**Motorised balance platform for rehabilitation**

**Who needs it**
- Physiotherapy clinics that retrain balance and strength.
- The patient stands on a footing that tilts, and pushes or pulls two handles. A screen shows the forces of feet and hands.

**What it must do**
- Carry a 150 kg patient anywhere on a standing area at least 850 mm long and 700 mm wide.
- Tilt at least 8° in any direction at 50°/s or more, moving throughout a session.
- Report the feet's centre of pressure, and push and pull on each handle.
- Take 500 N on a handle, pushed or leaned on.
- Raise and lower handles and screen together by at least 250 mm, at 25 mm/s or more.
- Take loose sloped supports, one per foot, that cannot slide.

**Room and mass**
- Floor space of 2000 × 1400 mm, without cord and loose items; ceiling at 2400 mm.
- Standing surface no higher than 470 mm.
- People step on the base on their way up: 1500 N on its flat top.
- Mass 262 kg, foot supports and their storage included.

**Connections and surroundings**
- Earthed 230 V socket, 2000 W.
- The screen mounts on VESA 100.
- Indoors, on mopped and slightly uneven floors, with the odd spilt drink.

**Safety**
- IEC 60601-1.
- One stop within the patient's reach that works without software.
- Nothing may sink or tip when power fails.
- A foot caught under the moving footing must be set free.

**Volume and maker**
- 250 a year.
- A builder of medical machines with a metalworking and plastics shop.
- No steel moulds for large covers.

# The design

**What 150 kg near the edge asks for**

I make the platform an oval of 1010 × 830 mm. It reaches 600 mm ahead of its pivot and 410 mm behind, which leaves 144 mm to the column's toe. I take the patient as 1500 N, acting no closer than 40 mm (half a foot's width) to the rim. Straight ahead that is 1500 × 0.56 = 840 N m about the pivot. The brief asks for 8° and 50°/s. I design for 10° and 63°/s, so that the therapy range does not end at a limit switch.

**Two actuators, lying flat and diagonal**

A gimbal gives both tilts and stops the platform from spinning, so two motors are enough. Upright actuators under the platform are the obvious layout. Mine measures 410 mm between its end pins at mid stroke, so upright it leaves only 60 mm of the 470 allowed for both end joints, the frame and the platform. Instead a shaft hangs from the platform through the gimbal, and two level actuators push it 260 mm below the centre. With the gimbal 330 mm above the floor, the standing surface comes to 420 mm.

If the actuators lay along the machine's axes, one alone would carry the forward load. With the front 10° down that is 851 N m, more than the 840 N m available. Laid diagonally toward the front corners, they share it. The worst load for one actuator is then near a front corner: 1500 × (0.506 × cos 10° + 0.09 × sin 10°) = 771 N m.

**Thrust, speed and holding**

- **Thrust:** A 750 W servo motor gives 2.4 N m. Through 2.5 : 1 belts and a 10 mm lead, less 15% for losses, it pushes 2.4 × 2.5 × 2π / 0.01 × 0.85 = 3.2 kN. With the loaded corner 10° down the lever is 263 mm, because the rod's pin sits 40 mm out from the shaft and swings down with it. That gives 840 N m. Rods only 200 mm below the centre would give about 650. The drives allow twice the rated current for acceleration.
- **Speed:** 50°/s moves the screw at 227 mm/s, or 3400 rpm at the motor. Circling averages 2400 rpm rms, below the rated 3000. At 63°/s the peak is 4300 rpm of the allowed 5000.
- **Holding:** The 3.2 N m motor brake holds about 1300 N m.

The nut turns and the 20 mm screw slides. An acetal slider guides the screw's tail, and two 7207 angular-contact bearings carry the nut. Two belts run side by side, so that one can break without dropping the patient.

**A gimbal without play**

Both rods together can push √2 × 6.4 = 9.1 kN at peak, and this returns along the gimbal's axes. Each axis therefore runs in an opposed pair of 32005 X tapered roller bearings, with shims under the pins' flanges to take out the end play.

The shaft is 42CrMo4. At the stirrup, 76 mm above the rods, its 40 mm section sees 9100 × 76 / 6283 = 110 MPa in bending. Yoke and cradle are A356 sand castings with 1.5° of draft, because their ears, ribs and stirrup would waste most of a solid block. The ring between them is flat, so it is flame cut from steel plate and milled.

A steel dome on the shaft's foot leaves a limit switch at 10.5° in any direction. A hard rubber ring meets the shaft at about 11°.

**Weighing only the feet**

Motor current would mix friction and inertia into the reading. The platform therefore stands on six 10 kN load cells on the cradle, each with its own channel. The bellows round the gimbal ends on a lid screwed to the cradle, not to the plate that the cells carry, so it pulls on nothing that is weighed.

The carrier is an A356 casting with a 6 mm skin and ribs, up to 37 mm deep in all. I estimate 58 MPa in the ribs with the patient at a front corner, still to be tested. Foot wedges plug into its sockets on two 12 mm pegs, 125 mm apart.

**Handles that sense, on a mast that lifts**

Each side arm holds a sensor milled from 7075. Four webs, each 3 × 22 mm and 32 mm long, share the push. At 500 N each sees 125 × 16 / 33, or about 60 MPa. Gauges on the upper and lower rear webs are added, which cancels the handle's moment.

The arms hang on two crossbars on a 156 mm square extruded mast, which runs on size 20 profile rails. Two handles pushed at 500 N act 1.18 m above the middle of the guide blocks. The blocks stand 300 mm apart, so each takes 1000 × 1.18 / 0.3 / 2 = 2.0 kN, plus 0.25 kN of direct load.

A ball screw would need a brake to hold the mast. A Tr20×4 screw holds itself, because its slope of 0.07 is below a friction of 0.15. Lifting 2 kN takes 2000 × 0.009 × 0.22 = 4 N m, which the gearmotor gives at 450 rpm, or 30 mm/s. The load is about 590 N of carriage and 1000 N of leaning hands.

**Base and covers at 250 a year**

The frame is mainly sawn 60 × 40 × 2.5 mm tube, welded, with plates faced after welding where the yoke sits. It stands on six levelling feet. The front pair is 335 mm ahead of the gimbal. Even with the machine's weight centred on the gimbal, 2570 × 0.335 = 861 N m holds against a person at the front of the flat deck, who tips with 1500 × 0.35 = 525 N m.

The deck is 15 mm ABS V0. Across its widest clear span of 248 mm, a 250 mm long foot causes about 10 MPa. Flat covers are routed or laser cut, and curved strips are bent hot. Shells are vacuum formed from 3 mm sheet with at least 3° of draft, which needs no steel mould. Only the small foot wedges are injection moulded.

**Power, stop and cables**

Mains passes a filter, an isolating transformer and two contactors in series to the servo drives. Transformer, contactors and drives lie on a tray behind the gimbal, under a folded roof that sheds drips. The 24 V supply and control board stand inside the column.

The red button on the column drops all contactors through a safety relay, without the controller. Limit switches and a watchdog open the same relay. The platform's cables pass close to the gimbal's centre, where they hardly move. The head's cable hangs in a loop and rises inside the mast.

**Build and service**

1. Weld the frame, then fit tray, actuators and feet.
2. Fit centre covers, guard ring and bellows, lower the gimbal in, and pin the rods to the shaft.
3. Bolt on the column, then deck, skirts and platform.
4. Add hood, shroud, head, screen and handles.

The platform comes off by six screws under rubber plugs. The skirts unscrew from outside for levelling, and the shroud's front and back strips open the lift and the control panel. The motors slide in slots to tension the belts.

**Check against the brief**

- **Tilt and speed:** tilt met, 10°. The gearing allows 63°/s; whether 50°/s remains under the cap on the drives' power is to be tested. Moving throughout a session isn't shown yet: the motors' heat and the fatigue of the A356 castings have to be worked out.
- **150 kg patient:** thrust enough on paper for standing, 771 N m against 840; the 15% of losses in it is still to be measured. The margin is thin. The platform's own offset and a hard push on both handles can use it up, and the motor then needs more than its rated current for a short time. Carrier to be tested.
- **Standing area:** met, an oval mat 978 mm long and 798 mm wide.
- **Force readings:** provided for feet and both handles; to be tested at calibration.
- **500 N on a handle:** sensor webs and guides have ample reserve for the push: 60 MPa against a yield of about 500, and 2.25 kN a block against a static rating of over 25. The handle's moment and the welded head are to be tested.
- **Lift:** met, 275 mm between end switches at 30 mm/s.
- **Floor space:** met, 1800 × 1234 mm over the handles.
- **Ceiling:** met, 2171 mm fully raised.
- **Standing height:** met, 420 mm.
- **Stepping on the base:** to be tested, above all where the deck's rear sides overhang their rails by almost 130 mm.
- **Mass:** missed. I estimate 299 kg against 262. Taking out 37 kg means working out frame and column afresh: can the buyer accept 299 kg?
- **Supply:** 230 V met. Two 750 W motors and a 500 W supply already add up to 2000 W before losses. The controller therefore caps the two drives' joint draw at 1200 W. With 500 / 0.9 = 556 W for the supply and 5% lost in the transformer, the whole takes 1756 / 0.95, or about 1850 W. The draw and the speed left have to be tested.
- **VESA 100 and foot supports:** met, by four holes on a 100 mm square and two pegs under each wedge.
- **Power failure:** met by the motor brakes, with 1300 N m against the standing patient's 771, and the self-locking screw.
- **Stop:** reach met, but not yet shown to work without software. The safety relay is configurable, so it runs a program of its own. Before release, the stop's contacts must break the contactors' coils directly, or the relay's maker must show a hard-wired stop channel. The red button is in reach from the platform's middle, about 0.65 m away, but not from the front edge, more than 1 m away. Beside it, and wired in series, a second stop therefore holds a magnetic key on a 1.5 m cord, which is clipped to the patient's clothes. A tug pulls the key off and opens the stop. To the chest of a patient at the front edge the cord spans 1.09 m across and 0.56 m up, or 1.23 m.
- **Caught foot:** missed after a stop or power cut, not yet solved at full speed, otherwise to be tested. The gap under the front rim closes from 178 to about 74 mm, so the rim carries a switching rubber edge, and the platform turns back to level. At 63°/s, though, the rim moves at 0.66 m/s and uses up the edge's 8 mm of give in 12 ms. A deeper edge or a slower descent has to be worked out. After a stop or power cut, though, the brakes would hold the foot fast. A battery-fed release, held down by hand, must open them once nobody stands on the platform, so that staff can lift the rim. Its battery, its wiring past the drives and how it knows that nobody stands there have to be worked out; the force that lifting takes is to be tested.
- **Wet floors and IEC 60601-1:** to be tested.
- **Uneven floors:** met, as a foot unscrewed by 20 mm keeps 35 mm of thread in its boss.
- **Volume and tooling:** met.

The model that follows has no brake release, no answer yet for the stop or for the rim at full speed, and no lighter frame and column. Next:

1. Let staff free a caught foot, make the rim safe at full speed, and show that the stop works without software; these hold up release.
2. Work out the motors' heat and the castings' fatigue, and test the power draw and the resistors' heat, also before release.
3. Get the buyer's answer on mass.

One more weak spot is mine. With the patient at a front corner at full speed and tilt, a braking resistor takes an estimated 148 W. One rated at 150 W would have nothing to spare, and if it overheats, its thermal switch stops the drive and the session. Each drive therefore has one of 300 W, 128 × 73 × 42 mm, screwed to the tray behind it. The tray must still shed this heat under its roof, and how hot it gets is to be tested.

design.py (build123d, millimetres) builds the pieces and their assembly, and ends with product, the parts list, where each made piece names the folder of its shop programs. Part 1 of 6:

FILE: design.py
"""Motorised balance platform for rehabilitation.

Two ball-screw actuators tilt an oval force plate on a gimbal; a lift in the column carries the screen and two sensing handles.
The origin lies on the floor under the gimbal, and +x points to the column.
"""

import math
from functools import cache

from build123d import *


# ---- Axes
GIMBAL_Z, TILT, LEVER = 330, 10, 260
LIFT_DOWN, LIFT_UP = 30, 255  # at its lowest the head leaves a hand's 100 over the stop button and the hood
ROD_Z = GIMBAL_Z - LEVER

# ---- Deck and skirts
DECK_Z, DECK_T, DECK_HALF, DECK_HOLE_R, SEAM = 205, 15, 525, 172, 1
NOSE_X, TAIL_X, NOSE_R, NOSE_FOOT_Z, NOSE_NARROWS = -770, 1030, 85, 8, 13
FRONT_ARC_R, REAR_ARC_R, TAIL_CORNER_R = 3340, 2200, 25
FRONT_STRIP_HALF, SPINE_HALF, REAR_STRIP_END = 120, 92, 590
SEAL, SEAL_GAP = (440, 3, 12), 2
SKIRT_T, SKIRT_INSET, SKIRT_Z, SKIRT_GAP, SKIRT_PLAY, BACK_T = 6, 12, 10, 2, 0.06, 2
SKIRT_BLOCK, NOSE_BLOCK_Z = (30, 25), 30  # the skirts unscrew from these blocks for levelling the feet
FRONT_BLOCKS_X, REAR_BLOCKS_X = (-590, -330, -50), (50, 480, 900)
STAY, STAY_GAP, STAYS_X = (30, 140, 3), 2, (-390, 0, 370, 680, 965)
UNDER_DECK = DECK_Z - DECK_T
BEND_X = NOSE_X + NOSE_R
NOSE_LEG = DECK_Z - NOSE_R - NOSE_FOOT_Z
SKIRT_H = UNDER_DECK - SEAM - SKIRT_Z

# ---- Welded frame
TUBE_H, TUBE_W, TUBE_WALL, DECK_RAIL_WALL, TUBE_R, VENT = 60, 40, 2.5, 2, 5, 4.5
FRAME_Z, FRAME_HALF, KINK_X, FRAME_END_X, TAPER = 25, 395, 290, 983, 19
CHASSIS_HALF, COLUMN_CROSS_X, RAIL_START_X = 180, 560, -660
FRONT_ARM_Y, REAR_ARM_Y = 125, 97
PLATE_T, FACED_T, SEAT_INNER_X = 12, 11, 85  # a plate that is faced after welding loses 1
EDGE_BREAK = 0.3
TAB_STOCK, TAB_T, TAB_PILOT, ANCHOR_GAP = 20, 19, 6, 30
CHEEK_BACK, CHEEK_HALF, CHEEK_SLOT, CHEEK_CLEAR, CHEEK_SCREW = 16, 42, 34, 5, (-3, 29)
BOSS_D, SIDE_FEET_X, TAPER_FOOT = 25, (-335, 255), 500
RAIL_POSTS_X, TAPER_POSTS, TAPER_RAIL = (-FRAME_HALF, -60, 205), (120, 640), (60, 690)
RAIL_SCREWS_X, TAPER_SCREW = (-560, -170, 265), 625
FRONT_ARM_SCREWS = ((-300, 140), (-260, 108))  # side cover, centre cover
REAR_ARM_SCREWS = ((490, 113), (400, 80))
FRAME_TOP = FRAME_Z + TUBE_H
FRAME_MID = FRAME_Z + TUBE_H / 2
CHASSIS_TOP = UNDER_DECK - FACED_T
CHASSIS_EDGE = CHASSIS_HALF + TUBE_H / 2
TAPER_LENGTH = (FRAME_END_X - KINK_X) / math.cos(math.radians(TAPER))
BACK_X = FRAME_END_X + TUBE_W / 2
INLET_SCREW, BACK_EARTH_AT, FAN, FAN_AT, FAN_PITCH = 32, (-140, 140), (80, 80, 25), (116, 138), 71.5
BACK_SCREWS_Y, INLET_AT, INLET_CUT = (-140, 140), (-205, 120), (50, 56)
SEAT_WINDOW = (147, 132, 94, 100)

# ---- Gimbal, about its centre
PIVOT_BEARING, CUP_W, PIVOT_SEAT_DEPTH, PRESS = (25, 47, 15), 11.5, 12, 0.02  # 32005 X; the interference of a pressed ring
PIVOT_JOURNAL_D, PIVOT_SEAT_D = PIVOT_BEARING[0] + PRESS / 2, PIVOT_BEARING[1] - PRESS
PIN_D, PIN_FLANGE_D, PIN_FLANGE_T, PIN_PCD, PIN_WALL, PIN_GAP, PIN_CLEAR_D = 32, 58, 6, 44, 32, 8, 40
SHIM_T, PULLER_THREAD = 0.5, (8, 14)  # each shim is chosen to take the end play out of its pair of bearings
EAR_X, EAR_T, EAR_R, EAR_FOOT, DRAFT = 84, 26, 34, 66, 1.5
YOKE_R, YOKE_HALF, YOKE_T, YOKE_OPENING, YOKE_WALL_H, YOKE_WALL_T, YOKE_RIB_H = 146, 72, 22, 104, 32, 12, 50
YOKE_BOLT, YOKE_DOWEL, SPOT_FACE = (118, 56), (125, 22), 1.5
BUFFER_D, BUFFER_BORE, BUFFER_T = 120, 93, 20
RING_H, RING_Y, RING_FLAT, RING_INNER_FLATS = 60, 142, 32, (48, 36)
CRADLE_R, CRADLE_BORE_R, CRADLE_TOP, CRADLE_BOSS_Z, CRADLE_END_Z, CRADLE_PAD = 205, 150, 42, -36, -8, 3
CRADLE_BORE_Z = -40  # the bore's floor lies under the ring's corners at every tilt that the buffer allows
STIRRUP_Z, STIRRUP_T, STIRRUP_HALF_X, STIRRUP_OUTER, STIRRUP_INNER = -184, 20, (45, 34), (180, 98), 86
CELL_D, CELL_H, CELL_R, CELL_POCKET, CELL_SEAT_Z, CELL_SCREW_Z, SPOT_D = 50, 46, 178, 54, 24, 6, 18
SHAFT_D, SHAFT_COLLAR_D, SHAFT_BODY_D, SHAFT_END_D, SHAFT_TOP, SHAFT_THREAD = 40, 52, 38, 30, 40, 26
SHAFT_NUT, NUT_PAD, SHAFT_SHIM = (58, 50, 9), (56, 1), (29, 13, 1)  # KM8: outside, face, height; its seat in the stirrup; the shim on the shaft's top
DOME_R, DOME_D, DOME_FLAT_D = 294, 107, 30  # the dome's rim leaves the limit switch at 10.5 degrees of tilt
LIMIT_SWITCH, LIMIT_SCREW_X, LIMIT_PLATE_T, LIMIT_PLATE_RIM, LIMIT_PLATE_HOLE = (50, 25, 10), 19, 4, 15, 6.6
BRIDGE_W, BRIDGE_L, BRIDGE_BLOCK_L, BRIDGE_BLOCK_Z, BRIDGE_SCREW = 80, 360, 110, 22, (22, 166)
COLLAR_D, COLLAR_H, LUG_W, LUG_DROP, LUG_END, COLLAR_PLAY, LUG_PLAY, LUG_LEAD = 46, 25, 12, 12, 53, 0.2, 0.4, 1
COLLAR_BUSH, LUG_BUSH, FORK_BUSH, BLOCK_BUSH = (30, 34, 25), (12, 14, 10), (12, 14, 8), (16, 18, 25)  # wrapped bushes to ISO 3547: bore, seat, length
YOKE_Z = UNDER_DECK - GIMBAL_Z
RING_X = EAR_X + PIN_GAP + PIN_WALL
CRADLE_Y = RING_Y + PIN_GAP + PIN_WALL
JOURNAL_HALF = COLLAR_H + COLLAR_PLAY
SHAFT_FOOT = -LEVER - JOURNAL_HALF
SHAFT_NUT_Z = STIRRUP_Z + STIRRUP_T + NUT_PAD[1]

# ---- Platform and guard
PLATFORM_X, PLATFORM_L, PLATFORM_W, RIM_H, RIM_R, FORM_DRAFT = -95, 1010, 830, 25, 9, 3
EDGE_LIP, EDGE_FOOT, EDGE_INSET = (11, 10), (4, 12), 1  # width and height; the rim's lowest 10 are a safety edge
SHELL_T, CARRIER_T, CARRIER_INSET, MAT_T, MAT_INSET = 3, 15, 12, 2, 16
STRIPE_HALF, STRIPE_START, MAT_CORNER_R = 13, 205, 70
SOCKETS, SOCKET_PITCH, SOCKET_D = ((0, 200, 90), (230, 68, 90), (-320, 65, 180)), 125, 12.5  # pairs for a pad's pegs: the first hole, and the way to the second
LONE_SOCKET, SOCKET_DEPTH, SOCKET_BOSS = (-218, 330), 12, (22, 18)
MAT_PLUG_D, MAT_PLUG_SQUEEZE = 24, 0.6
SKIN_T, CARRIER_RIB, CARRIER_DEPTH, CARRIER_EDGE, RIB_RUN_OUT, POCKET_R, POCKET_DRAFT = 6, 6, 37, 22, 120, 4, 1.5
CROSS_RIBS, BAY = (-490, -390, -300, -215, -140, -50, 50, 140, 215, 300), (215, 110)  # the board's bay begins at this x, and is so wide each way
LONG_RIBS = ((40, -600, 215), (110, -600, 400), (200, -490, 300), (300, -390, 215))  # y, from x, to x
CELL_FACE, GIMBAL_RELIEF, RELIEF_DEPTH, BUS_LANE = (56, 2), (266, 196), 25, (-75, 16)
BRIDGE_RELIEF, BRIDGE_RELIEF_DEPTH = (86, 372), 28  # the ribs clear the shaft's plate by 3
GUARD_RING_R, GUARD_RING_T, GUARD_RING_EDGE, GUARD_SCREW = 222, 10, 5, (174, 56)
COWL_X, COWL_HALF, COWL_H, COWL_R = (240, 336), 112, 28, 16
BELLOWS_FOOT_R, BELLOWS_HOLE_R, BELLOWS_CRESTS, BELLOWS_FOLD, BELLOWS_PITCH, BELLOWS_R, BELLOWS_T = 204, 190, (231, 254, 264, 266), 22, 24, 3, 1
LID_R, LID_RIM, CUFF, LID_OPENING_R, LID_SCREW_R, LID_CABLES = 247, 57, 14, 176, 194, (222, 0)
CARRIER_Z = GIMBAL_Z + CELL_SEAT_Z + CELL_H
PLATFORM_Z = CARRIER_Z + CARRIER_T + SHELL_T
BELLOWS_Z, GUARD_LID_Z = DECK_Z + GUARD_RING_T, GIMBAL_Z + CRADLE_TOP

# ---- Actuator, along its own z from the shaft to the anchor, x toward the motor
KNUCKLE_S, CLEVIS_END_S, SCREW_END_S, TAIL_PIN_S, ANCHOR_S, STROKE = 40, 88, 322, 450, 480, 60
SCREW_D, SCREW_LEAD, NUT_D, NUT_FLANGE_D, NUT_FLANGE_T, NUT_PCD, NUT_SPIGOT = 20, 10, 36, 58, 10, 47, 8
BELT_PITCH, BIG_TEETH, SMALL_TEETH, BELT_CENTRES, BELT_W, BELT_GAP, PULLEY_S, PULLEY_W = 5, 60, 24, 90.5, 15, 1.6, 160, 36
BELT_PLATE_S, CASE_HALF, CASE_END, CASE_R, COVER_S, COVER_WALL = 200, 54, 137, 10, 140, 2.5
COVER_SCREWS, COVER_HOLE_D = ((-45, -45), (-45, 45), (90, -46), (90, 46)), 36  # the cover comes off over the clevis
BELT_SLACK, BELT_TAKE_UP, NUT_BAR = 4, 1, (12, 5)  # how far the motor slides in to fit the belts, and out to tension them
NUT_BEARING, BEARING_PILOT, BEARING_LIP_D = (35, 72, 17), 2, 62  # 7207
HOUSING_D, HOUSING_PCD, CONE_S, TAIL_D, TAIL_END_S, HOUSING_BORE, HOUSING_BORE_S = 92, 82, (275, 425), 52, 462, 22, 406
SLIDER_L, SLIDER_PLAY, SLIDER_SPIGOT, HOUSING_VENT = 20, 0.1, (14, 14), 3
FORK_W, FORK_FLAT, FORK_S, LINK_PIN_D, STUD_D, BLOCK_H, BLOCK_ENDS = 26, 22.4, 428, 12, 16, 29.8, (437, 495)
MOTOR_SQUARE, MOTOR_PILOT, MOTOR_PCD, MOTOR_SHAFT, MOTOR_L, MOTOR_PLUGS = 80, 70, 90, 19, 150, (92, 132)  # 750 W servo flange
SLEEVE_SHOULDER_D, SLEEVE_BORE, SLEEVE_THREAD_L, TAB_S = 44, 24, 12, 467
HOUSING_S = BELT_PLATE_S + PLATE_T
HOUSING_FACE_S = HOUSING_S + 0.2  # clear of the plate, so that its screws clamp the outer rings
BEARING_S = HOUSING_S - BEARING_PILOT
SLEEVE_S = PULLEY_S + PULLEY_W
BELTS_S = [PULLEY_S + PULLEY_W / 2 + side * (BELT_W + BELT_GAP) / 2 for side in (-1, 1)]
LOCK_NUT_S = BEARING_S + 2 * NUT_BEARING[2]

# ---- Column frame and lift
MAST_X, MAST, MAST_Z, MAST_R, MAST_WALL, MAST_BACK, MAST_FLUTE = 708, 156, (510, 1340), 5, 4, 10, (3, 36)
MAST_PORT, MAST_GROOVE_X, MAST_GROOVE, MAST_LIP_R = (56, 63), 18, (10, 2), 0.5
GUIDE_H, GUIDE_Y, RAIL_Z, RAIL_L, RAIL_PITCH, BLOCKS_Z, BLOCK_HOLES = 30, 42, 470, 700, 60, (555, 855), (53, 40)  # size 20 profile rail
RAIL_W, RAIL_PAD, PLAIN_PAD_W, RAIL_SEAT, RAIL_SHOULDER = 20, (30, 12), 25, 10, 5  # the milled seats of the rails
BLOCK_W, BLOCK_SEAT, ACCESS_D, ACCESS_Z = 63, (80, 3), 10, (700, 905)  # the blocks' seats; the holes that reach the left rail's screws stay inside the shroud
UPRIGHT, UPRIGHT_WALL, UPRIGHT_R, UPRIGHT_TOP = (140, 70), 4, 8, 1175
FOOT_X, FOOT_HALF, FOOT_BOLTS_X, FOOT_BOLT_Y = (640, 950), 118, (665, 760, 850, 925), 100
GUSSET_T, SHELF_Z, SHELF_T, SHELF_X = 6, 360, 10, 655
LIFT_BEARING, LIFT_SPACER, LIFT_LEAD, LIFT_SCREW_D = (15, 35, 11), (21, 15.1), 4, 20  # 7202 B, back to back; the spacer's outside and bore
BELL_FLANGE_D, BELL_PCD, BELL_D, BELL_BORE, BELL_NECK_D, BELL_H, BELL_STEP, BELL_WEB = 104, 90, 76, 64, 50, 80, 53, 5
GEARMOTOR_D, GEARMOTOR_L, GEARMOTOR_PILOT, GEARMOTOR_PCD, GEARMOTOR_SHAFT = 63, 190, 40, 52, 12
LIFT_NUT_D, LIFT_NUT_L, LIFT_NUT_FLANGE, LIFT_NUT_PCD = 32, 30, (55, 10), 44
OVERRUN, NUT_PLATE_CABLE = 5, (-40, -30)  # the end switches stop the lift so far short of its stops
RAIL_X = MAST_X + MAST / 2 - BLOCK_SEAT[1] + GUIDE_H
UPRIGHT_X = RAIL_X + RAIL_SEAT
UPRIGHT_Z = FRAME_TOP + PLATE_T
BELL_Z = SHELF_Z + SHELF_T
NUT_PLATE_Z = MAST_Z[0] - PLATE_T
SWITCHES_Z = (NUT_PLATE_Z - LIFT_DOWN + OVERRUN, NUT_PLATE_Z + LIFT_UP - OVERRUN)
LIFT_SCREW_TOP = NUT_PLATE_Z + LIFT_NUT_L + LIFT_UP

# ---- Column shroud: its outline as (straight, turn to the left, radius) from the toe over the head and down the back
TOE, TOE_SLOPE, HEAD_SLOPE, HEAD_R = (554, DECK_Z), 25, 18, 115
SPINE = ((26, 65, 60), (674, 78, 12), (4, -150, HEAD_R), (308, -135, HEAD_R), (4, 27, 12))
BAND_R, BAND_DEPTH, PANEL_SEAM_AT, TOE_START, HOOD_LAP, MAST_GAP = 40, 37, (650, 998), 12, 20, 3
STOP_ANGLE, STOP_Y, STOP_HOLE = 130, 40, 22.5
RESET_ANGLE = 20  # the reset button, behind the head
GLUE = 0.15  # the gap of a bonded rim
SIDE_Y, STRIP_HALF = SPINE_HALF + BAND_DEPTH, SPINE_HALF - SEAM / 2
STRIP_T, RIB_T, RIB_DEPTH, RIB_REACH, STRIP_SCREW_Y = 5, 10, 9, 45, 82
FRONT_RIBS_Z, BACK_RIBS_Z, TOP_RIBS = (280, 490, 700, 890), (250, 500, 750, 1000), (20, 280)
PANEL_Z, PANEL_HALF, PANEL_T, PANEL_SPACER = (240, 1010), 122, 3, 6
PANEL_BOLTS, SHROUD_SCREWS = ((50, 265), (50, 985)), ((84, 300), (84, 940))
SHROUD_BLOCK, SHROUD_BLOCK_END = (36, 20), 12
BACK_VENTS, BACK_VENT = (330, 880), (110, 6, 14, 5)  # heights; length, width, pitch and count of the slots
PANEL_X = UPRIGHT_X + UPRIGHT[1] + PANEL_SPACER

# ---- Head, side arms and handles
BAR_X, BAR_Z, BAR_PITCH, BAR_D, BAR_WALL = 730, 1460, 104, 50, 3
BAR_END_W, BAR_END_PLAY, BAR_END_SCREW, LEAD_HOLE = 58, 1, (66, 25), (16, 40)
HEAD_T, CHEEK_T, HEAD_TOP, HEAD_CHIN_Z, HEAD_COVER_T, HEAD_CABLE_X, HEAD_COVER_Y = 8, 6, 1580, 1420, 1.5, 52, 30
CHIN_T, CHIN_R, CHIN_DROP = 2, 10, 20
ARM_Y, ARM_T, ARM_X, ARM_L, ARM_H, ARM_RIM, CAP_D, CAP_T = 410, 48, 587, 310, 165, 14, 76, 12
ARM_INNER_RECESS, CHANNEL_Z, LID_Z, LID_T, ARM_LID_PITCH = 2, 21, 39, 3, 32
SENSOR_T, SENSOR_Z, SENSOR_HALF, SENSOR_NOSE, SENSOR_TONGUE, SENSOR_SCREWS = 22, 13, 64, (31, -50), 20, ((23, 47), (67, 47))
WEBS_X, WEB_T, WEB_L, WEB_ROOM, WEB_R, SENSOR_LAP, GAUGE = (0, 90), 3, 32, 10, 4.5, 8, (22, 8, 0.5)
HUB_T, HUB_HALF, HUB_FACE, HUB_FRONT, HUB_HORN, HUB_BACK, HUB_HOLLOW_R = 44, 64, -92, -147, -222, -72, 88
HUB_WINDOW, HORN_SCREW, HORN_THREAD, KNOB_D, KNOB_L, KNOB_FLOOR, KNOB_BORE = (-170, 45, 36, 22), (-82, 54), 12, 46, 78, 18, 20
HUB_SCREW_Y, HUB_SEAT_X, HUB_SEAT_D, MORTISE_PLAY, MORTISE_R = 19, -131, 25, 0.1, 7
SADDLE_T, SADDLE_HALF, SADDLE_SCREWS_X = 10, 68, (-140, -115, -90)
LOOP_D, LOOP_WALL, LOOP_R, LOOP_BOW_R, LOOP_AT, LOOP_TURN, LOOP_LEAN = 32, 2, 50, 300, (378, 400), 22, 16
LOOP = ((138, 352), (-112, 366), (-156, 222), (-168, 0), (226, 0), (208, 228))  # boss, then the corners in turn
RUNG_D, RUNG_V, RUNG_GAP, RUNG_HORN = 28, 152, 0.2, 5
TIP_D, TIP_L, TIP_FLOOR, TIP_BORE, GRIP_L, GRIP_THREAD = 44, 70, 10, 32.3, 200, 18
ARM_INNER_Y = ARM_Y - ARM_T / 2

# ---- Screen
SCREEN_X, SCREEN_Z, BEZEL, BEZEL_R, WINDOW, WINDOW_UP = 501, 1510, (400, 382, 22), 14, (306, 230), 18
SCREEN_BACK, SCREEN_BACK_UP, SCREEN_DEPTH, VESA, VESA_CABLE = (356, 318), 12, 89, 100, 28
BACK_STEP, BACK_STEP_R, BACK_CHIN, AERIAL_AT = 24, 6, 178, (165, 11)
AERIAL_SEAL = (10, 6, 1)
SCREEN_VENT_D, SCREEN_VENT_Z, SCREEN_VENT_PITCH, SCREEN_VENTS = 5, 36, 14, 19

# ---- Electrics: units of (length, width, height), screwed down by an ear at each end
TRAY_X, TRAY_HALF, TRAY_T, TRAY_LIP, TRAY_SCREWS_Y = (165, 575), 270, 3, 20, (-230, -75, 75, 230)
ROOF_X, ROOF_T, ROOF_R, ROOF_RIDGE, ROOF_SLOPE, ROOF_LAP, ROOF_SCREW = (212, 538), 1, 2.5, 152, 3, 18, (130, 9)
EAR, EAR_H, LUG_T, BUSH_L = 8, 3, 3, 10
BUSH_D, BUSH_BORE, BUSH_SQUEEZE = 25, 21, 1.2
MOTOR_LANES, PLATFORM_LANE, SAFETY_LANE, LEAD_RUN, HEAD_CLIP_Z, LIFT_CLIP_Z = (222, 242), -118, -104, 25, 470, 224
RING_CLIP_Z = GIMBAL_Z - RING_H / 2 + 10
SERVO_DRIVE, CONTACTOR, SUPPLY, LIFT_DRIVER, SAFETY_RELAY = (170, 120, 60), (58, 45, 62), (215, 115, 40), (100, 70, 32), (100, 45, 90)
TRANSFORMER, TRANSFORMER_AT, EARTH_AT = (200, 95), (432, 0), (500, -200)
DRIVES_AT, CONTACTORS_AT = ((315, 195), (315, -195)), ((262, 45), (262, -45))
RESISTOR, RESISTORS_AT = (128, 73, 42), ((454, 190), (454, -190))  # the drives' braking resistors, which the tray cools
FUSE_BLOCK, FUSES_AT, FRAME_EARTH_AT, PANEL_EARTH_AT, HEAD_EARTH_AT = (90, 26, 30), (-5, 574), (595, -172), (-15, 275), (27, 35)
SUPPLY_AT, LIFT_CONTACTOR_AT, LIFT_DRIVER_AT, RELAY_AT, CONTROL_AT = (0, 430), (25, 624), (30, 720), (-61, 720), (0, 872)
CONTROL_BOARD, SENSOR_BOARD, BOARD_T, BOARD_R, BOARD_HOLE, BOARD_EDGE, BOARD_SPACER = (130, 100), (100, 70), 1.6, 2, 3.2, 5, 5
CONTROL_SOCKETS = {"supply": (-46, -39), "relay": (-15, -41), "watchdog": (4, -41), "drives": (20, -41), "lift": (42, -41), "head": (-56, 0), "platform": (56, 0),
                   "lower": (42, 42), "upper": (-42, 42)}
SENSOR_SOCKETS = {"bus": (-42, -4), "screen": (42, -4), "cells": [((k - 2.5) * 13.6, -26) for k in range(6)]}
PLATFORM_BOARD_X, HEAD_BOARD_X, BOX_GAP, BOX_H, BOX_WALL = 332, 669, 4, 26, 2

# ---- Foot pads, which plug into the platform, on the rack that stores them
PAD_AT, PAD, PAD_H, PAD_WEDGE, TREAD_INSET = (-1185, 405), (370, 166), 36, 6, 10
SOLE_T, SOLE_SCALLOPS, PAD_PEG, PAD_PEG_SEAT = 8, (24, 7, 3), (12, 40), 18  # count, radius and depth of the scallops
PAD_WALL, PAD_RIB, PAD_RIB_DRAFT, PAD_RIB_PITCH, PAD_SHELF = 3.5, 2.1, 0.5, 42, (220, 152, 2)
PAD_BOSS_D, PAD_BOSS_FILLET = 16, 2
PAD_CENTRE, PAD_SPLAY, PAD_RISE, PAD_ROLL = (118, 122), 14, 27, 38
LEG_D, LEG_R, LEG_TOP, LEG_BACK = 10, 25, 175, 20

SIDES = (1, -1)  # left, right
UP, DOWN = (Align.CENTER, Align.CENTER, Align.MIN), (Align.CENTER, Align.CENTER, Align.MAX)
PITCH = {3: 0.5, 4: 0.7, 5: 0.8, 6: 1, 8: 1.25, 10: 1.5, 12: 1.75, 16: 2}
CLEAR = {3: 3.4, 4: 4.5, 5: 5.5, 6: 6.6, 8: 9, 10: 11, 12: 13.5}
CLINCH = {4: (5.4, 7.9), 5: (6.4, 8.7)}  # hole and body of a self-clinching nut
RIVET_NUT = {5: (7, 10), 6: (9, 12)}  # hole and length
WASHER = (24, 13, 2.5)  # ISO 7089 for M12
SINK = 2.24  # ISO 10642 head, in screw diameters


# ======================================================================== shared features
def sin(angle):
    return math.sin(math.radians(angle))


def cos(angle):
    return math.cos(math.radians(angle))


def tan(angle):
    return math.tan(math.radians(angle))


def at(origin, z=(0, 0, 1), x=None):
    """A place whose z axis points along z."""
    return Location(Plane(origin, x_dir=x, z_dir=z))


def both(x, y):
    return [(x, y), (x, -y)]


def four(x, y):
    return [(x, y), (-x, y), (-x, -y), (x, -y)]


def circle(pcd, count, start=0):
    return [(pcd / 2 * cos(start + 360 * k / count), pcd / 2 * sin(start + 360 * k / count)) for k in range(count)]


def bore(d, depth):
    """A hole down from each current location."""
    Cylinder(d / 2, depth, align=DOWN, mode=Mode.SUBTRACT)


def lead_in(d, size=0.5):
    """The chamfer at a hole's mouth."""
    Cone(d / 2 - 0.5, d / 2 + size, size + 0.5, align=DOWN, mode=Mode.SUBTRACT)


def tapped(size, depth):
    """A blind thread; its core hole runs three pitches further."""
    bore(size, depth)
    bore(round(size - PITCH[size], 1), depth + 3 * PITCH[size])


def sunk(size, depth):
    """A clearance hole with the countersink of an ISO 10642 screw."""
    bore(CLEAR[size], depth)
    Cone(size / 2, SINK * size / 2, (SINK - 1) * size / 2, align=DOWN, mode=Mode.SUBTRACT)


def break_edges(blank):
    """Where a cut face meets the sheet's faces."""
    normals = {edge: [] for edge in blank.edges() if not edge.is_closed}
    for face in blank.faces():
        for edge in normals.keys() & face.edges():
            normals[edge].append(face.normal_at(edge @ 0.5))
    chamfer([edge for edge, pair in normals.items() if abs(pair[0].dot(pair[-1])) < 0.5 and not edge.is_interior], EDGE_BREAK)


def half_section(*points):
    """The section of a round piece, from (radius, z) corners."""
    with BuildSketch(Plane.XZ) as section:
        with BuildLine():
            Polyline(*points, close=True)
        make_face()
    return section.sketch


def rounded_outline(corners):
    """A face from corners (x, y) or (x, y, radius)."""
    with BuildSketch() as outline:
        with BuildLine():
            Polyline(*[c[:2] for c in corners], close=True)
        make_face()
        for c in (c for c in corners if len(c) > 2):
            fillet(outline.vertices().sort_by_distance((c[0], c[1], 0))[0], c[2])
    return outline.sketch


def walk(start, heading, steps):
    """Follows (straight, turn, radius) steps: the straights and arcs, and the point and heading at the end."""
    point, edges = Vector(*start), []
    for straight, turn, radius in steps:
        ahead = point + Vector(cos(heading), sin(heading)) * straight
        edges.append(Edge.make_line(point, ahead))
        point = ahead
        if turn:
            side = math.copysign(90, turn)
            centre = point + Vector(cos(heading + side), sin(heading + side)) * radius
            mid, end = (centre + Vector(cos(heading - side + a), sin(heading - side + a)) * radius for a in (turn / 2, turn))
            edges.append(Edge.make_three_point_arc(point, mid, end))
            point, heading = end, heading + turn
    return edges, point, heading


def inside(start, heading, steps, depth):
    """The same walk, depth to its right."""
    moved = Vector(*start) + Vector(sin(heading), -cos(heading)) * depth
    return (moved.X, moved.Y), heading, [(straight, turn, radius + math.copysign(depth, turn)) for straight, turn, radius in steps]


def walk_through(corners, radius):
    """The walk along a row of corners, each rounded: start, heading and steps."""
    legs = [Vector(*b) - Vector(*a) for a, b in zip(corners, corners[1:])]
    headings = [math.degrees(math.atan2(leg.Y, leg.X)) for leg in legs]
    turns = [(b - a + 180) % 360 - 180 for a, b in zip(headings, headings[1:])] + [0]
    cuts = [radius * tan(abs(turn) / 2) for turn in turns]
    return corners[0], headings[0], [(leg.length - before - after, turn, radius) for leg, before, after, turn in zip(legs, [0] + cuts, cuts, turns)]


def strip_section(start, heading, steps, thickness):
    """The section of a bent strip whose left face follows the walk."""
    (left, left_end, _), (right, right_end, _) = walk(start, heading, steps), walk(*inside(start, heading, steps, thickness))
    return Face(Wire([*left, Edge.make_line(left_end, right_end), *right, Edge.make_line(right[0] @ 0, left[0] @ 0)]))


def box_tube(width, height, length, start=0, end=0, wall=TUBE_WALL, radius=TUBE_R):
    """Hollow section along x from 0; a mitre moves its end by tan(mitre) * y."""
    with BuildPart() as tube:
        with BuildSketch(Plane.YZ.offset(-width)):
            RectangleRounded(width, height, radius)
            RectangleRounded(width - 2 * wall, height - 2 * wall, radius - wall, mode=Mode.SUBTRACT)
        extrude(amount=length + 2 * width)
        split(bisect_by=Plane((0, 0, 0), z_dir=(cos(start), -sin(start), 0)), keep=Keep.TOP)
        split(bisect_by=Plane((length, 0, 0), z_dir=(cos(end), -sin(end), 0)), keep=Keep.BOTTOM)
    return tube.part


# ======================================================================== base frame
def taper_point(along, side=1):
    """A point on the centre line of a tapering frame tube."""
    return KINK_X + along * cos(TAPER), side * (FRAME_HALF - along * sin(TAPER))


def frame_inner_half(x):
    return FRAME_HALF - (x - KINK_X) * tan(TAPER) - TUBE_W / 2 / cos(TAPER)


FRAME_END_HALF = taper_point(TAPER_LENGTH)[1]
RAIL_LENGTH = KINK_X - RAIL_START_X
# width, height, length and the two mitres of each tube
TUBES = {
    "front": (TUBE_W, TUBE_H, 2 * FRAME_HALF, 45, -45),
    "side": (TUBE_W, TUBE_H, FRAME_HALF + KINK_X, 45, -TAPER / 2),
    "taper": (TUBE_W, TUBE_H, TAPER_LENGTH, TAPER / 2, TAPER / 2 - 45),
    "rear": (TUBE_W, TUBE_H, 2 * FRAME_END_HALF, 45 - TAPER / 2, TAPER / 2 - 45),
    "cross": (TUBE_W, TUBE_H, 2 * FRAME_HALF - TUBE_W, 0, 0),
    "column cross": (TUBE_W, TUBE_H, 2 * frame_inner_half(COLUMN_CROSS_X), -TAPER, TAPER),
    "chassis": (TUBE_H, TUBE_W, 2 * CHASSIS_HALF, 45, -45),
    "leg": (TUBE_W, TUBE_W, CHASSIS_TOP - TUBE_W - FRAME_TOP, 0, 0),
    "post": (TUBE_W, TUBE_W, UNDER_DECK - TUBE_W - FRAME_TOP, 0, 0),
    "front arm": (TUBE_H, TUBE_W, -CHASSIS_EDGE - RAIL_START_X, 0, 0),
    "rear arm": (TUBE_H, TUBE_W, COLUMN_CROSS_X + TUBE_W / 2 - CHASSIS_EDGE, 0, 0),
    "rail": (TUBE_W, TUBE_W, RAIL_LENGTH, 0, 0),
    "taper rail": (TUBE_W, TUBE_W, TAPER_RAIL[1] - TAPER_RAIL[0], 0, 0),
}


def frame_tube(kind, feet=(), top=(), under=(), outer=(), vent=True, wall=TUBE_WALL):
    """A frame tube with the holes for foot bosses, for rivet nuts (M6 on top, M5 underneath or outside), and a vent for welding."""
    width, height, length, start, end = TUBES[kind]
    with BuildPart() as tube:
        add(box_tube(width, height, length, start, end, wall))
        for x in feet:
            with Locations((x, 0, height / 2)):
                bore(BOSS_D, height)
        for x, y in top:
            with Locations((x, y, height / 2)):
                bore(RIVET_NUT[6][0], 2 * TUBE_WALL)
        for x in under:
            with Locations(at((x, 0, -height / 2), (0, 0, -1))):
                bore(RIVET_NUT[5][0], 2 * TUBE_WALL)
        for x in outer:
            with Locations(at((x, -width / 2, 0), (0, -1, 0))):
                bore(RIVET_NUT[5][0], 2 * TUBE_WALL)
        if vent:
            with Locations(at((length / 2, width / 2, 0), (0, 1, 0))):
                bore(VENT, 2 * TUBE_WALL)
    return tube.part


def make_front_tube():
    return frame_tube("front")


def make_side_tube():
    return frame_tube("side", feet=[x + FRAME_HALF for x in SIDE_FEET_X])


def make_taper_tube():
    return frame_tube("taper", feet=[TAPER_FOOT])


def make_rear_tube():
    return frame_tube("rear", outer=[FRAME_END_HALF + y for y in BACK_SCREWS_Y])


def make_cross_tube():
    return frame_tube("cross", under=[TUBES["cross"][2] / 2 + y for y in TRAY_SCREWS_Y])


def make_column_cross_tube():
    return frame_tube("column cross", under=[TUBES["column cross"][2] / 2 + y for y in TRAY_SCREWS_Y])


def make_chassis_tube():
    return frame_tube("chassis")


def make_chassis_leg():
    return frame_tube("leg")


def make_post():
    return frame_tube("post")


def make_front_arm():
    """Holes on both sides of its middle, so that one arm serves left and right."""
    return frame_tube("front arm", top=[p for x, y in FRONT_ARM_SCREWS for p in both(x - RAIL_START_X, y - FRONT_ARM_Y)], vent=False)


def make_rear_arm():
    return frame_tube("rear arm", top=[p for x, y in REAR_ARM_SCREWS for p in both(x - CHASSIS_EDGE, y - REAR_ARM_Y)], vent=False)


def make_deck_rail():
    return frame_tube("rail", top=[(x - RAIL_START_X, 0) for x in RAIL_SCREWS_X], vent=False, wall=DECK_RAIL_WALL)


def make_taper_rail():
    return frame_tube("taper rail", top=[(TAPER_SCREW - TAPER_RAIL[0], 0)], vent=False, wall=DECK_RAIL_WALL)


def boss_profile():
    r = BOSS_D / 2 - 0.1
    return [(r - 0.5, 0), (r, 0.5), (r, TUBE_H - 0.5), (r - 0.5, TUBE_H)]


def make_foot_boss():
    """Tapped M16 for a levelling foot."""
    with BuildPart() as boss:
        revolve(half_section((8, 0), *boss_profile(), (8, TUBE_H)), Axis.Z)
    return boss.part


def make_seat_plate():
    """One of the two plates that the yoke bridges; both are faced in one plane after welding."""
    with BuildPart() as plate:
        with BuildSketch():
            with Locations(((SEAT_INNER_X + CHASSIS_EDGE) / 2, 0)):
                RectangleRounded(CHASSIS_EDGE - SEAT_INNER_X, 2 * CHASSIS_EDGE - 4 * TUBE_R, 6)
            with Locations(*both(*SEAT_WINDOW[:2])):
                RectangleRounded(*SEAT_WINDOW[2:], 15, mode=Mode.SUBTRACT)
        extrude(amount=FACED_T)
        for points, d in ((both(*YOKE_BOLT), 10), ([YOKE_DOWEL], 8), (both(*GUARD_SCREW), 5)):
            with Locations(*[(x, y, FACED_T) for x, y in points]):
                bore(d, FACED_T)
    return plate.part


FOOT_BOLTS = [p for x in FOOT_BOLTS_X for p in both(x, FOOT_BOLT_Y)]


def make_column_seat():
    """Fills the narrow end of the frame."""
    front, back = COLUMN_CROSS_X + TUBE_W / 2, FRAME_END_X - TUBE_W / 2
    with BuildPart() as plate:
        extrude(rounded_outline([(x, side * frame_inner_half(x), 6) for x, side in ((front, -1), (back, -1), (back, 1), (front, 1))]), PLATE_T)
        with BuildSketch():
            with Locations(((front + back) / 2, 0)):
                RectangleRounded(back - front - 70, 2 * FOOT_BOLT_Y - 50, 20)
            for side in SIDES:
                corners = [(front + 30, FOOT_HALF + 8, 12), (front + 215, FOOT_HALF + 8, 12), (front + 215, frame_inner_half(front + 215) - 28, 12),
                           (front + 30, frame_inner_half(front + 30) - 28, 12)]
                add(rounded_outline([(x, side * y, r) for x, y, r in corners][::side]))
        extrude(amount=PLATE_T, mode=Mode.SUBTRACT)
        break_edges(plate.part)
        for points, size in ((FOOT_BOLTS, 12), ([FRAME_EARTH_AT], 5)):
            with Locations(*[(x, y, PLATE_T) for x, y in points]):
                bore(size, PLATE_T)
    return plate.part


CORNER_TIP, TAB_EDGE = (FRAME_HALF - TUBE_W / 2) / cos(45) - ANCHOR_S, TAB_S - ANCHOR_S


def tab_outline():
    return rounded_outline([(TAB_EDGE, TAB_EDGE - CORNER_TIP, 3), (CORNER_TIP, 0, 8), (TAB_EDGE, CORNER_TIP - TAB_EDGE, 3)])


def make_anchor_tab():
    """Lies in a front corner of the frame; x runs along the actuator from its pivot, whose shoulder stands in the pilot."""
    with BuildPart() as tab:
        extrude(tab_outline(), TAB_T)
        with Locations((0, 0, TAB_T)):
            bore(12, TAB_T)
            bore(STUD_D, TAB_PILOT)
            lead_in(STUD_D)
            with Locations(*both(*CHEEK_SCREW)):
                bore(10, TAB_T)
    return tab.part


def cheek_outline():
    """It keeps clear of the tab's welds."""
    corner = CORNER_TIP - CHEEK_CLEAR / cos(45)
    half = [(TAB_EDGE, CHEEK_HALF, 3), (corner - CHEEK_HALF, CHEEK_HALF, 3), (CHEEK_BACK, corner - CHEEK_BACK, 3)]
    return rounded_outline([*[(x, -y, r) for x, y, r in half], *half[::-1]])


def make_anchor_cheek():
    """A bridge screwed to the tab, so that the pivot is in double shear. Its milled slot alone sets the cardan block's play, and the pivot centres it."""
    with BuildPart() as cheek:
        extrude(cheek_outline(), ANCHOR_GAP + PLATE_T)
        Box(2 * CHEEK_HALF, CHEEK_SLOT, ANCHOR_GAP, align=UP, mode=Mode.SUBTRACT)
        with Locations((0, 0, ANCHOR_GAP + PLATE_T)):
            bore(STUD_D, PLATE_T)
            lead_in(STUD_D)
            with Locations(*both(*CHEEK_SCREW)):
                bore(CLEAR[10], ANCHOR_GAP + PLATE_T)
    return cheek.part


# ======================================================================== deck and skirts
def arc_radius(x):
    return FRONT_ARC_R if x < 0 else REAR_ARC_R


def deck_half(x, inset=0):
    """Half the deck's width at x, or that of a line inset from its edge."""
    return DECK_HALF - arc_radius(x) + math.sqrt((arc_radius(x) - inset) ** 2 - x * x)


def on_skirt(x, side=1, depth=0):
    """A place in plan, so far in from a skirt's inner face, with y outward."""
    inset = SKIRT_INSET + SKIRT_T + SKIRT_PLAY
    turn = -side * math.degrees(math.asin(x / (arc_radius(x) - inset)))
    return Pos(x, side * deck_half(x, inset)) * Rot(0, 0, turn + 90 - 90 * side) * Pos(0, -depth)


def hanging_blocks(xs, side=1):
    """Under the deck, each with z away from it and -y against the skirt."""
    return [on_skirt(x, side, SKIRT_BLOCK[0] / 2) * Rot(180, 0, 0) for x in xs]


BLOCK_FACE = at((0, -SKIRT_BLOCK[0] / 2, SKIRT_BLOCK[1] / 2), (0, -1, 0))


def nose_block(side=1):
    """Inside the nose, where it backs the front skirt's end."""
    x = NOSE_X + DECK_T
    return at((x, side * (deck_half(x, SKIRT_INSET + SKIRT_T) - SKIRT_BLOCK[0] / 2), NOSE_BLOCK_Z - UNDER_DECK), (1, 0, 0), (0, 1, 0))


FRONT_DECK_SCREWS = [(x, FRAME_HALF) for x in RAIL_SCREWS_X[:2]] + [FRONT_ARM_SCREWS[0]]
REAR_DECK_SCREWS = [(RAIL_SCREWS_X[2], FRAME_HALF), taper_point(TAPER_SCREW), REAR_ARM_SCREWS[0]]


def nose(y0, y1):
    """The deck's front edge, rolled down toward the floor, from y0 to y1."""
    with BuildPart() as piece:
        section = strip_section((NOSE_X, NOSE_FOOT_Z - UNDER_DECK), 90, [(NOSE_LEG, -90, NOSE_R)], DECK_T)
        extrude(Plane.XZ.offset(-y0) * section, y1 - y0, dir=(0, 1, 0))
    return piece.part


def nose_half(turned):
    """The nose narrows on as the deck's edge does, and runs out upright."""
    return deck_half(BEND_X) - NOSE_NARROWS * (1 - (1 - turned / 90) ** 2)


def deck_holes(screws):
    with Locations(*[(x, y, DECK_T) for x, y in screws]):
        sunk(6, DECK_T)


def front_deck_outline():
    """The flat part of the left front cover."""
    inner, end = FRONT_STRIP_HALF + SEAM / 2, -SEAM / 2
    with BuildSketch() as outline:
        with BuildLine():
            Polyline((BEND_X, deck_half(BEND_X)), (BEND_X, inner), (end, inner), (end, deck_half(end)))
            RadiusArc((BEND_X, deck_half(BEND_X)), (end, deck_half(end)), FRONT_ARC_R)
        make_face()
        Circle(DECK_HOLE_R, mode=Mode.SUBTRACT)
    return outline.sketch


@cache
def make_left_front_deck():
    with BuildPart() as cover:
        add(nose(FRONT_STRIP_HALF + SEAM / 2, deck_half(BEND_X) + 5))
        for turned in range(0, 91, 15):
            with BuildSketch(Plane((BEND_X, nose_half(turned), DECK_T - NOSE_R), x_dir=(0, 1, 0), z_dir=(cos(turned), 0, sin(turned)))):
                with Locations((0, NOSE_R - DECK_T / 2)):
                    Rectangle(40, 2 * DECK_T, align=(Align.MIN, Align.CENTER))
        loft(mode=Mode.SUBTRACT)
        with Locations((NOSE_X, nose_half(90), DECK_T - NOSE_R)):
            Box(4 * DECK_T, 40, 2 * NOSE_LEG, align=(Align.CENTER, Align.MIN, Align.MAX), mode=Mode.SUBTRACT)
        extrude(front_deck_outline(), DECK_T, dir=(0, 0, 1))
        deck_holes(FRONT_DECK_SCREWS)
    return cover.part


def mirrored(part, plane=Plane.XZ):
    with BuildPart() as other:
        mirror(part, about=plane)
    return other.part


def make_right_front_deck():
    return mirrored(make_left_front_deck())


@cache
def make_left_rear_deck():
    inner, start = SPINE_HALF + SEAM / 2, SEAM / 2
    with BuildPart() as cover:
        with BuildSketch() as outline:
            with BuildLine():
                Polyline((start, deck_half(start)), (start, inner), (BACK_X, inner), (BACK_X, start), (TAIL_X, start), (TAIL_X, deck_half(TAIL_X)))
                RadiusArc((start, deck_half(start)), (TAIL_X, deck_half(TAIL_X)), REAR_ARC_R)
            make_face()
            fillet(outline.vertices().group_by(Axis.X)[-1].sort_by(Axis.Y)[-1], TAIL_CORNER_R)
            fillet(outline.vertices().sort_by_distance((BACK_X, inner, 0))[0], 8)
            Circle(DECK_HOLE_R, mode=Mode.SUBTRACT)
        extrude(amount=DECK_T)
        deck_holes(REAR_DECK_SCREWS)
    return cover.part


def make_right_rear_deck():
    return mirrored(make_left_rear_deck())


def centre_outline(x0, x1, half):
    """A centre cover's flat part, notched for the gimbal."""
    with BuildSketch() as outline:
        with Locations(((x0 + x1) / 2, 0)):
            Rectangle(x1 - x0, 2 * half - SEAM)
        Circle(DECK_HOLE_R, mode=Mode.SUBTRACT)
    return outline.sketch


def make_front_centre_cover():
    half = FRONT_STRIP_HALF - SEAM / 2
    with BuildPart() as cover:
        add(nose(-half, half))
        extrude(centre_outline(BEND_X, 0, FRONT_STRIP_HALF), DECK_T)
        deck_holes(both(*FRONT_ARM_SCREWS[1]))
        with Locations(*[(-x, y, DECK_T) for x, y in both(*GUARD_SCREW)]):
            bore(CLEAR[5], DECK_T)
    return cover.part


def make_rear_centre_cover():
    with BuildPart() as cover:
        extrude(centre_outline(0, REAR_STRIP_END, SPINE_HALF + SEAM - SEAL_GAP), DECK_T)
        deck_holes(both(*REAR_ARM_SCREWS[1]))
        with Locations(*[(x, y, DECK_T) for x, y in both(*GUARD_SCREW)]):
            bore(CLEAR[5], DECK_T)
    return cover.part


def make_seam_seal():
    """Drawn at its free thickness, which the seam squeezes by a third; it ends at x = 0, and its glued side lies at y = 0."""
    with BuildPart() as seal:
        Box(*SEAL, align=(Align.MAX, Align.MIN, Align.CENTER))
    return seal.part


def skirt_roll(end_x):
    """The outer radius of a skirt that runs from the seam to end_x, and the angle that it spans."""
    radius = arc_radius(end_x) - SKIRT_INSET
    return radius, math.degrees(math.asin(abs(end_x) / radius))


FRONT_SKIRT_END, REAR_SKIRT_END = NOSE_X + DECK_T + SKIRT_GAP, BACK_X - 2 * SEAM
SKIRT_CORNER_R = NOSE_R - DECK_T + SKIRT_GAP


def skirt_place(end_x, side):
    """Turned about the centre of its arc by half the seam."""
    radius = arc_radius(end_x)
    turn = -math.copysign(math.degrees(SEAM / 2 / radius), end_x) * side
    return Pos(0, side * (DECK_HALF - radius), SKIRT_Z) * Rot(0, 0, turn) * Pos(0, side * (radius - SKIRT_INSET)) * Rot(0, 0, 90 - 90 * side)


def skirt_screws(blocks):
    return [Pos(0, 0, UNDER_DECK) * block * BLOCK_FACE * Pos(0, 0, SKIRT_T + SKIRT_PLAY) for block in blocks]


def skirt_holes(end_x, blocks_x, side):
    return [skirt_place(end_x, side).inverse() * place for place in skirt_screws(hanging_blocks(blocks_x, side))]


def skirt(end_x, blocks_x, side):
    """A rolled skirt from x = 0 toward +x, with its outer face through the origin and its lower edge at z = 0."""
    radius, span = skirt_roll(end_x)
    with BuildPart() as piece:
        with BuildSketch(Plane((0, -radius, 0), x_dir=(0, 1, 0), z_dir=(1, 0, 0))):
            with Locations((radius, 0)):
                Rectangle(SKIRT_T, SKIRT_H, align=(Align.MAX, Align.MIN))
        revolve(axis=Axis((0, -radius, 0), (0, 0, -1)), revolution_arc=span)
        with Locations(*skirt_holes(end_x, blocks_x, side)):
            sunk(4, 2 * SKIRT_T)
    return piece.part


@cache
def make_right_front_skirt():
    radius, span = skirt_roll(FRONT_SKIRT_END)
    corner = Pos(0, -radius) * Rot(0, 0, -span) * Pos(0, radius, SKIRT_H)
    with BuildPart() as piece:
        add(skirt(FRONT_SKIRT_END, FRONT_BLOCKS_X, -1))
        with BuildSketch(Plane(corner * Plane.XZ.location)):
            Rectangle(2 * SKIRT_CORNER_R, 2 * SKIRT_CORNER_R)
            with Locations((-SKIRT_CORNER_R, -SKIRT_CORNER_R)):
                Circle(SKIRT_CORNER_R, mode=Mode.SUBTRACT)
        extrude(amount=10, both=True, mode=Mode.SUBTRACT)
    return piece.part


def make_left_front_skirt():
    return mirrored(make_right_front_skirt(), Plane.YZ)


@cache
def make_left_rear_skirt():
    return skirt(REAR_SKIRT_END, REAR_BLOCKS_X, 1)


def make_right_rear_skirt():
    return mirrored(make_left_rear_skirt(), Plane.YZ)


def make_skirt_block():
    with BuildPart() as block:
        Box(SKIRT_BLOCK[0], *SKIRT_BLOCK, align=UP)
        with Locations(BLOCK_FACE):
            bore(5, 12)
    return block.part


def make_skirt_stay():
    """Welded under the frame; its free end lies at y = 0."""
    with BuildPart() as stay:
        Box(*STAY, align=(Align.CENTER, Align.MAX, Align.MIN))
    return stay.part


FAN_SCREWS = four(FAN_PITCH / 2, FAN_PITCH / 2)

def make_back_panel():
    """x across the machine, y up from the floor."""
    with BuildPart() as panel:
        with BuildSketch():
            with Locations((0, SKIRT_Z + SKIRT_H / 2)):
                RectangleRounded(2 * deck_half(BACK_X, SKIRT_INSET), SKIRT_H, 2)
            with Locations(INLET_AT):
                RectangleRounded(*INLET_CUT, 2, mode=Mode.SUBTRACT)
            with Locations(*[(y, FRAME_MID) for y in BACK_SCREWS_Y], BACK_EARTH_AT):
                Circle(CLEAR[5] / 2, mode=Mode.SUBTRACT)
            with Locations(*[(INLET_AT[0] + side * INLET_SCREW, INLET_AT[1]) for side in SIDES]):
                Circle(CLEAR[4] / 2, mode=Mode.SUBTRACT)
            with Locations(FAN_AT):
                with Locations(*FAN_SCREWS):
                    Circle(CLEAR[4] / 2, mode=Mode.SUBTRACT)
                with GridLocations(9, 0, 8, 1):
                    SlotOverall(60, 6, rotation=90, mode=Mode.SUBTRACT)
        extrude(amount=BACK_T)
        break_edges(panel.part)
    return panel.part


def make_guard_ring():
    with BuildPart() as ring:
        with BuildSketch():
            Circle(GUARD_RING_R)
            Circle(DECK_HOLE_R, mode=Mode.SUBTRACT)
        extrude(amount=GUARD_RING_T)
        fillet(ring.edges().group_by(Axis.Z)[-1].sort_by(SortBy.RADIUS)[-1], GUARD_RING_EDGE)
        with Locations(*[(x, y, GUARD_RING_T) for x, y in four(*GUARD_SCREW)]):
            sunk(5, GUARD_RING_T)
    return ring.part


def cowl_body(inset, past=0):
    """The solid that the rear cowl's outer face bounds, or one inset from it; past lengthens it at the rim."""
    side = inset - past * tan(FORM_DRAFT)
    with BuildPart() as body:
        with BuildSketch(Plane.XY.offset(-past)):
            with Locations((sum(COWL_X) / 2, 0)):
                RectangleRounded(COWL_X[1] - COWL_X[0] - 2 * side, 2 * (COWL_HALF - side), COWL_R - side)
        extrude(amount=COWL_H - inset + past, taper=FORM_DRAFT)
        fillet(body.edges().group_by(Axis.Z)[-1], 8 - inset)
    return body.part


def make_rear_cowl():
    """The low cover on the centre strip behind the guard."""
    with BuildPart() as cowl:
        add(cowl_body(0))
        add(cowl_body(SHELL_T, 1), mode=Mode.SUBTRACT)
    return cowl.part


CUFF_TOP = GUARD_LID_Z - LID_RIM + CUFF - BELLOWS_Z


def lid_radius(z):
    """The outside of the guard lid's rim, z above the lid's underside."""
    return LID_R - z * tan(FORM_DRAFT)


def bellows_body(inset, past=0):
    """The solid that the bellows' outer face bounds, or one inset from it; past lengthens its cuff."""
    crests = [(r, (k + 0.5) * BELLOWS_PITCH) for k, r in enumerate(BELLOWS_CRESTS)]
    roots = [((a[0] + b[0]) / 2 - BELLOWS_FOLD, (a[1] + b[1]) / 2) for a, b in zip(crests, crests[1:])]
    cuff = [(lid_radius(BELLOWS_Z + z - GUARD_LID_Z) + BELLOWS_T, z) for z in (CUFF_TOP - CUFF - 2, CUFF_TOP + past)]
    folds = [corner for pair in zip(crests, roots + cuff[:1]) for corner in pair]
    edges, end, _ = walk(*inside(*walk_through([(0, 0), (BELLOWS_FOOT_R, 0), *folds, cuff[1]][::-1], BELLOWS_R), inset))
    rim = edges[0] @ 0
    section = Face(Wire([*edges, Edge.make_line(end, (0, rim.Y)), Edge.make_line((0, rim.Y), rim)]))
    with BuildPart() as body:
        revolve(Plane.XZ * section, Axis.Z)
    return body.part


def make_guard_bellows():
    """Coated fabric. It shuts the gimbal in from the guard ring up to the lid on the cradle, and folds as the platform tilts."""
    with BuildPart() as bellows:
        add(bellows_body(0))
        add(bellows_body(BELLOWS_T, 1), mode=Mode.SUBTRACT)
        Cylinder(BELLOWS_HOLE_R, 4 * BELLOWS_T, mode=Mode.SUBTRACT)
    return bellows.part


LID_SCREWS = [(LID_SCREW_R * cos(turn), LID_SCREW_R * sin(turn)) for turn in (30, 150, 210, 330)]


def lid_body(inset, past=0):
    """The solid that the guard lid's outer face bounds, or one inset from it; past lengthens its rim."""
    foot, top = -LID_RIM - past, SHELL_T - inset
    with BuildPart() as body:
        with Locations((0, 0, foot)):
            Cone(lid_radius(foot) - inset, lid_radius(top) - inset, top - foot, align=UP)
        fillet(body.edges().group_by(Axis.Z)[-1], RIM_R - inset)
    return body.part


def lid_opening():
    """It clears the load cells and the shaft plate."""
    with BuildSketch() as opening:
        Circle(LID_OPENING_R)
        with Locations(*CELLS):
            Circle(CELL_POCKET / 2 + 1)
        RectangleRounded(BRIDGE_W + 8, BRIDGE_L + 8, 4)
    return opening.sketch


def make_guard_lid():
    """Screwed to the cradle, so that the bellows pulls on nothing that the load cells weigh."""
    with BuildPart() as lid:
        add(lid_body(0))
        add(lid_body(SHELL_T, 1), mode=Mode.SUBTRACT)
        extrude(lid_opening(), SHELL_T, mode=Mode.SUBTRACT)
        for points, d in ((LID_SCREWS, CLEAR[4]), ([LID_CABLES], BUSH_D)):
            with Locations(*[(x, y, SHELL_T) for x, y in points]):
                bore(d, SHELL_T)
    return lid.part


# ======================================================================== gimbal
PIN_SCREWS = circle(PIN_PCD, 3, 90)
CELLS = circle(2 * CELL_R, 6)
YOKE_DOWELS = [YOKE_DOWEL, (-YOKE_DOWEL[0], -YOKE_DOWEL[1])]


def pivots(axis, reach):
    """The two places on the x or y axis, each with z outward and y up."""
    ways = [(1, 0, 0), (-1, 0, 0)] if axis == "x" else [(0, 1, 0), (0, -1, 0)]
    return [at(Vector(way) * reach, way, Vector(0, 0, 1).cross(Vector(way))) for way in ways]


def bearing_seat(wall):
    """The seat of a pivot bearing, from each current location down to a shoulder, and on through the wall."""
    bore(PIVOT_SEAT_D, PIVOT_SEAT_DEPTH)
    bore(PIN_CLEAR_D, wall)
    lead_in(PIVOT_SEAT_D)


def pin_seat(place):
    """The bore of a pivot pin and the threads for its flange."""
    with Locations(place):
        bore(PIN_D, PIN_WALL + PIN_GAP)
        lead_in(PIN_D)
        with Locations(*PIN_SCREWS):
            tapped(6, 12)
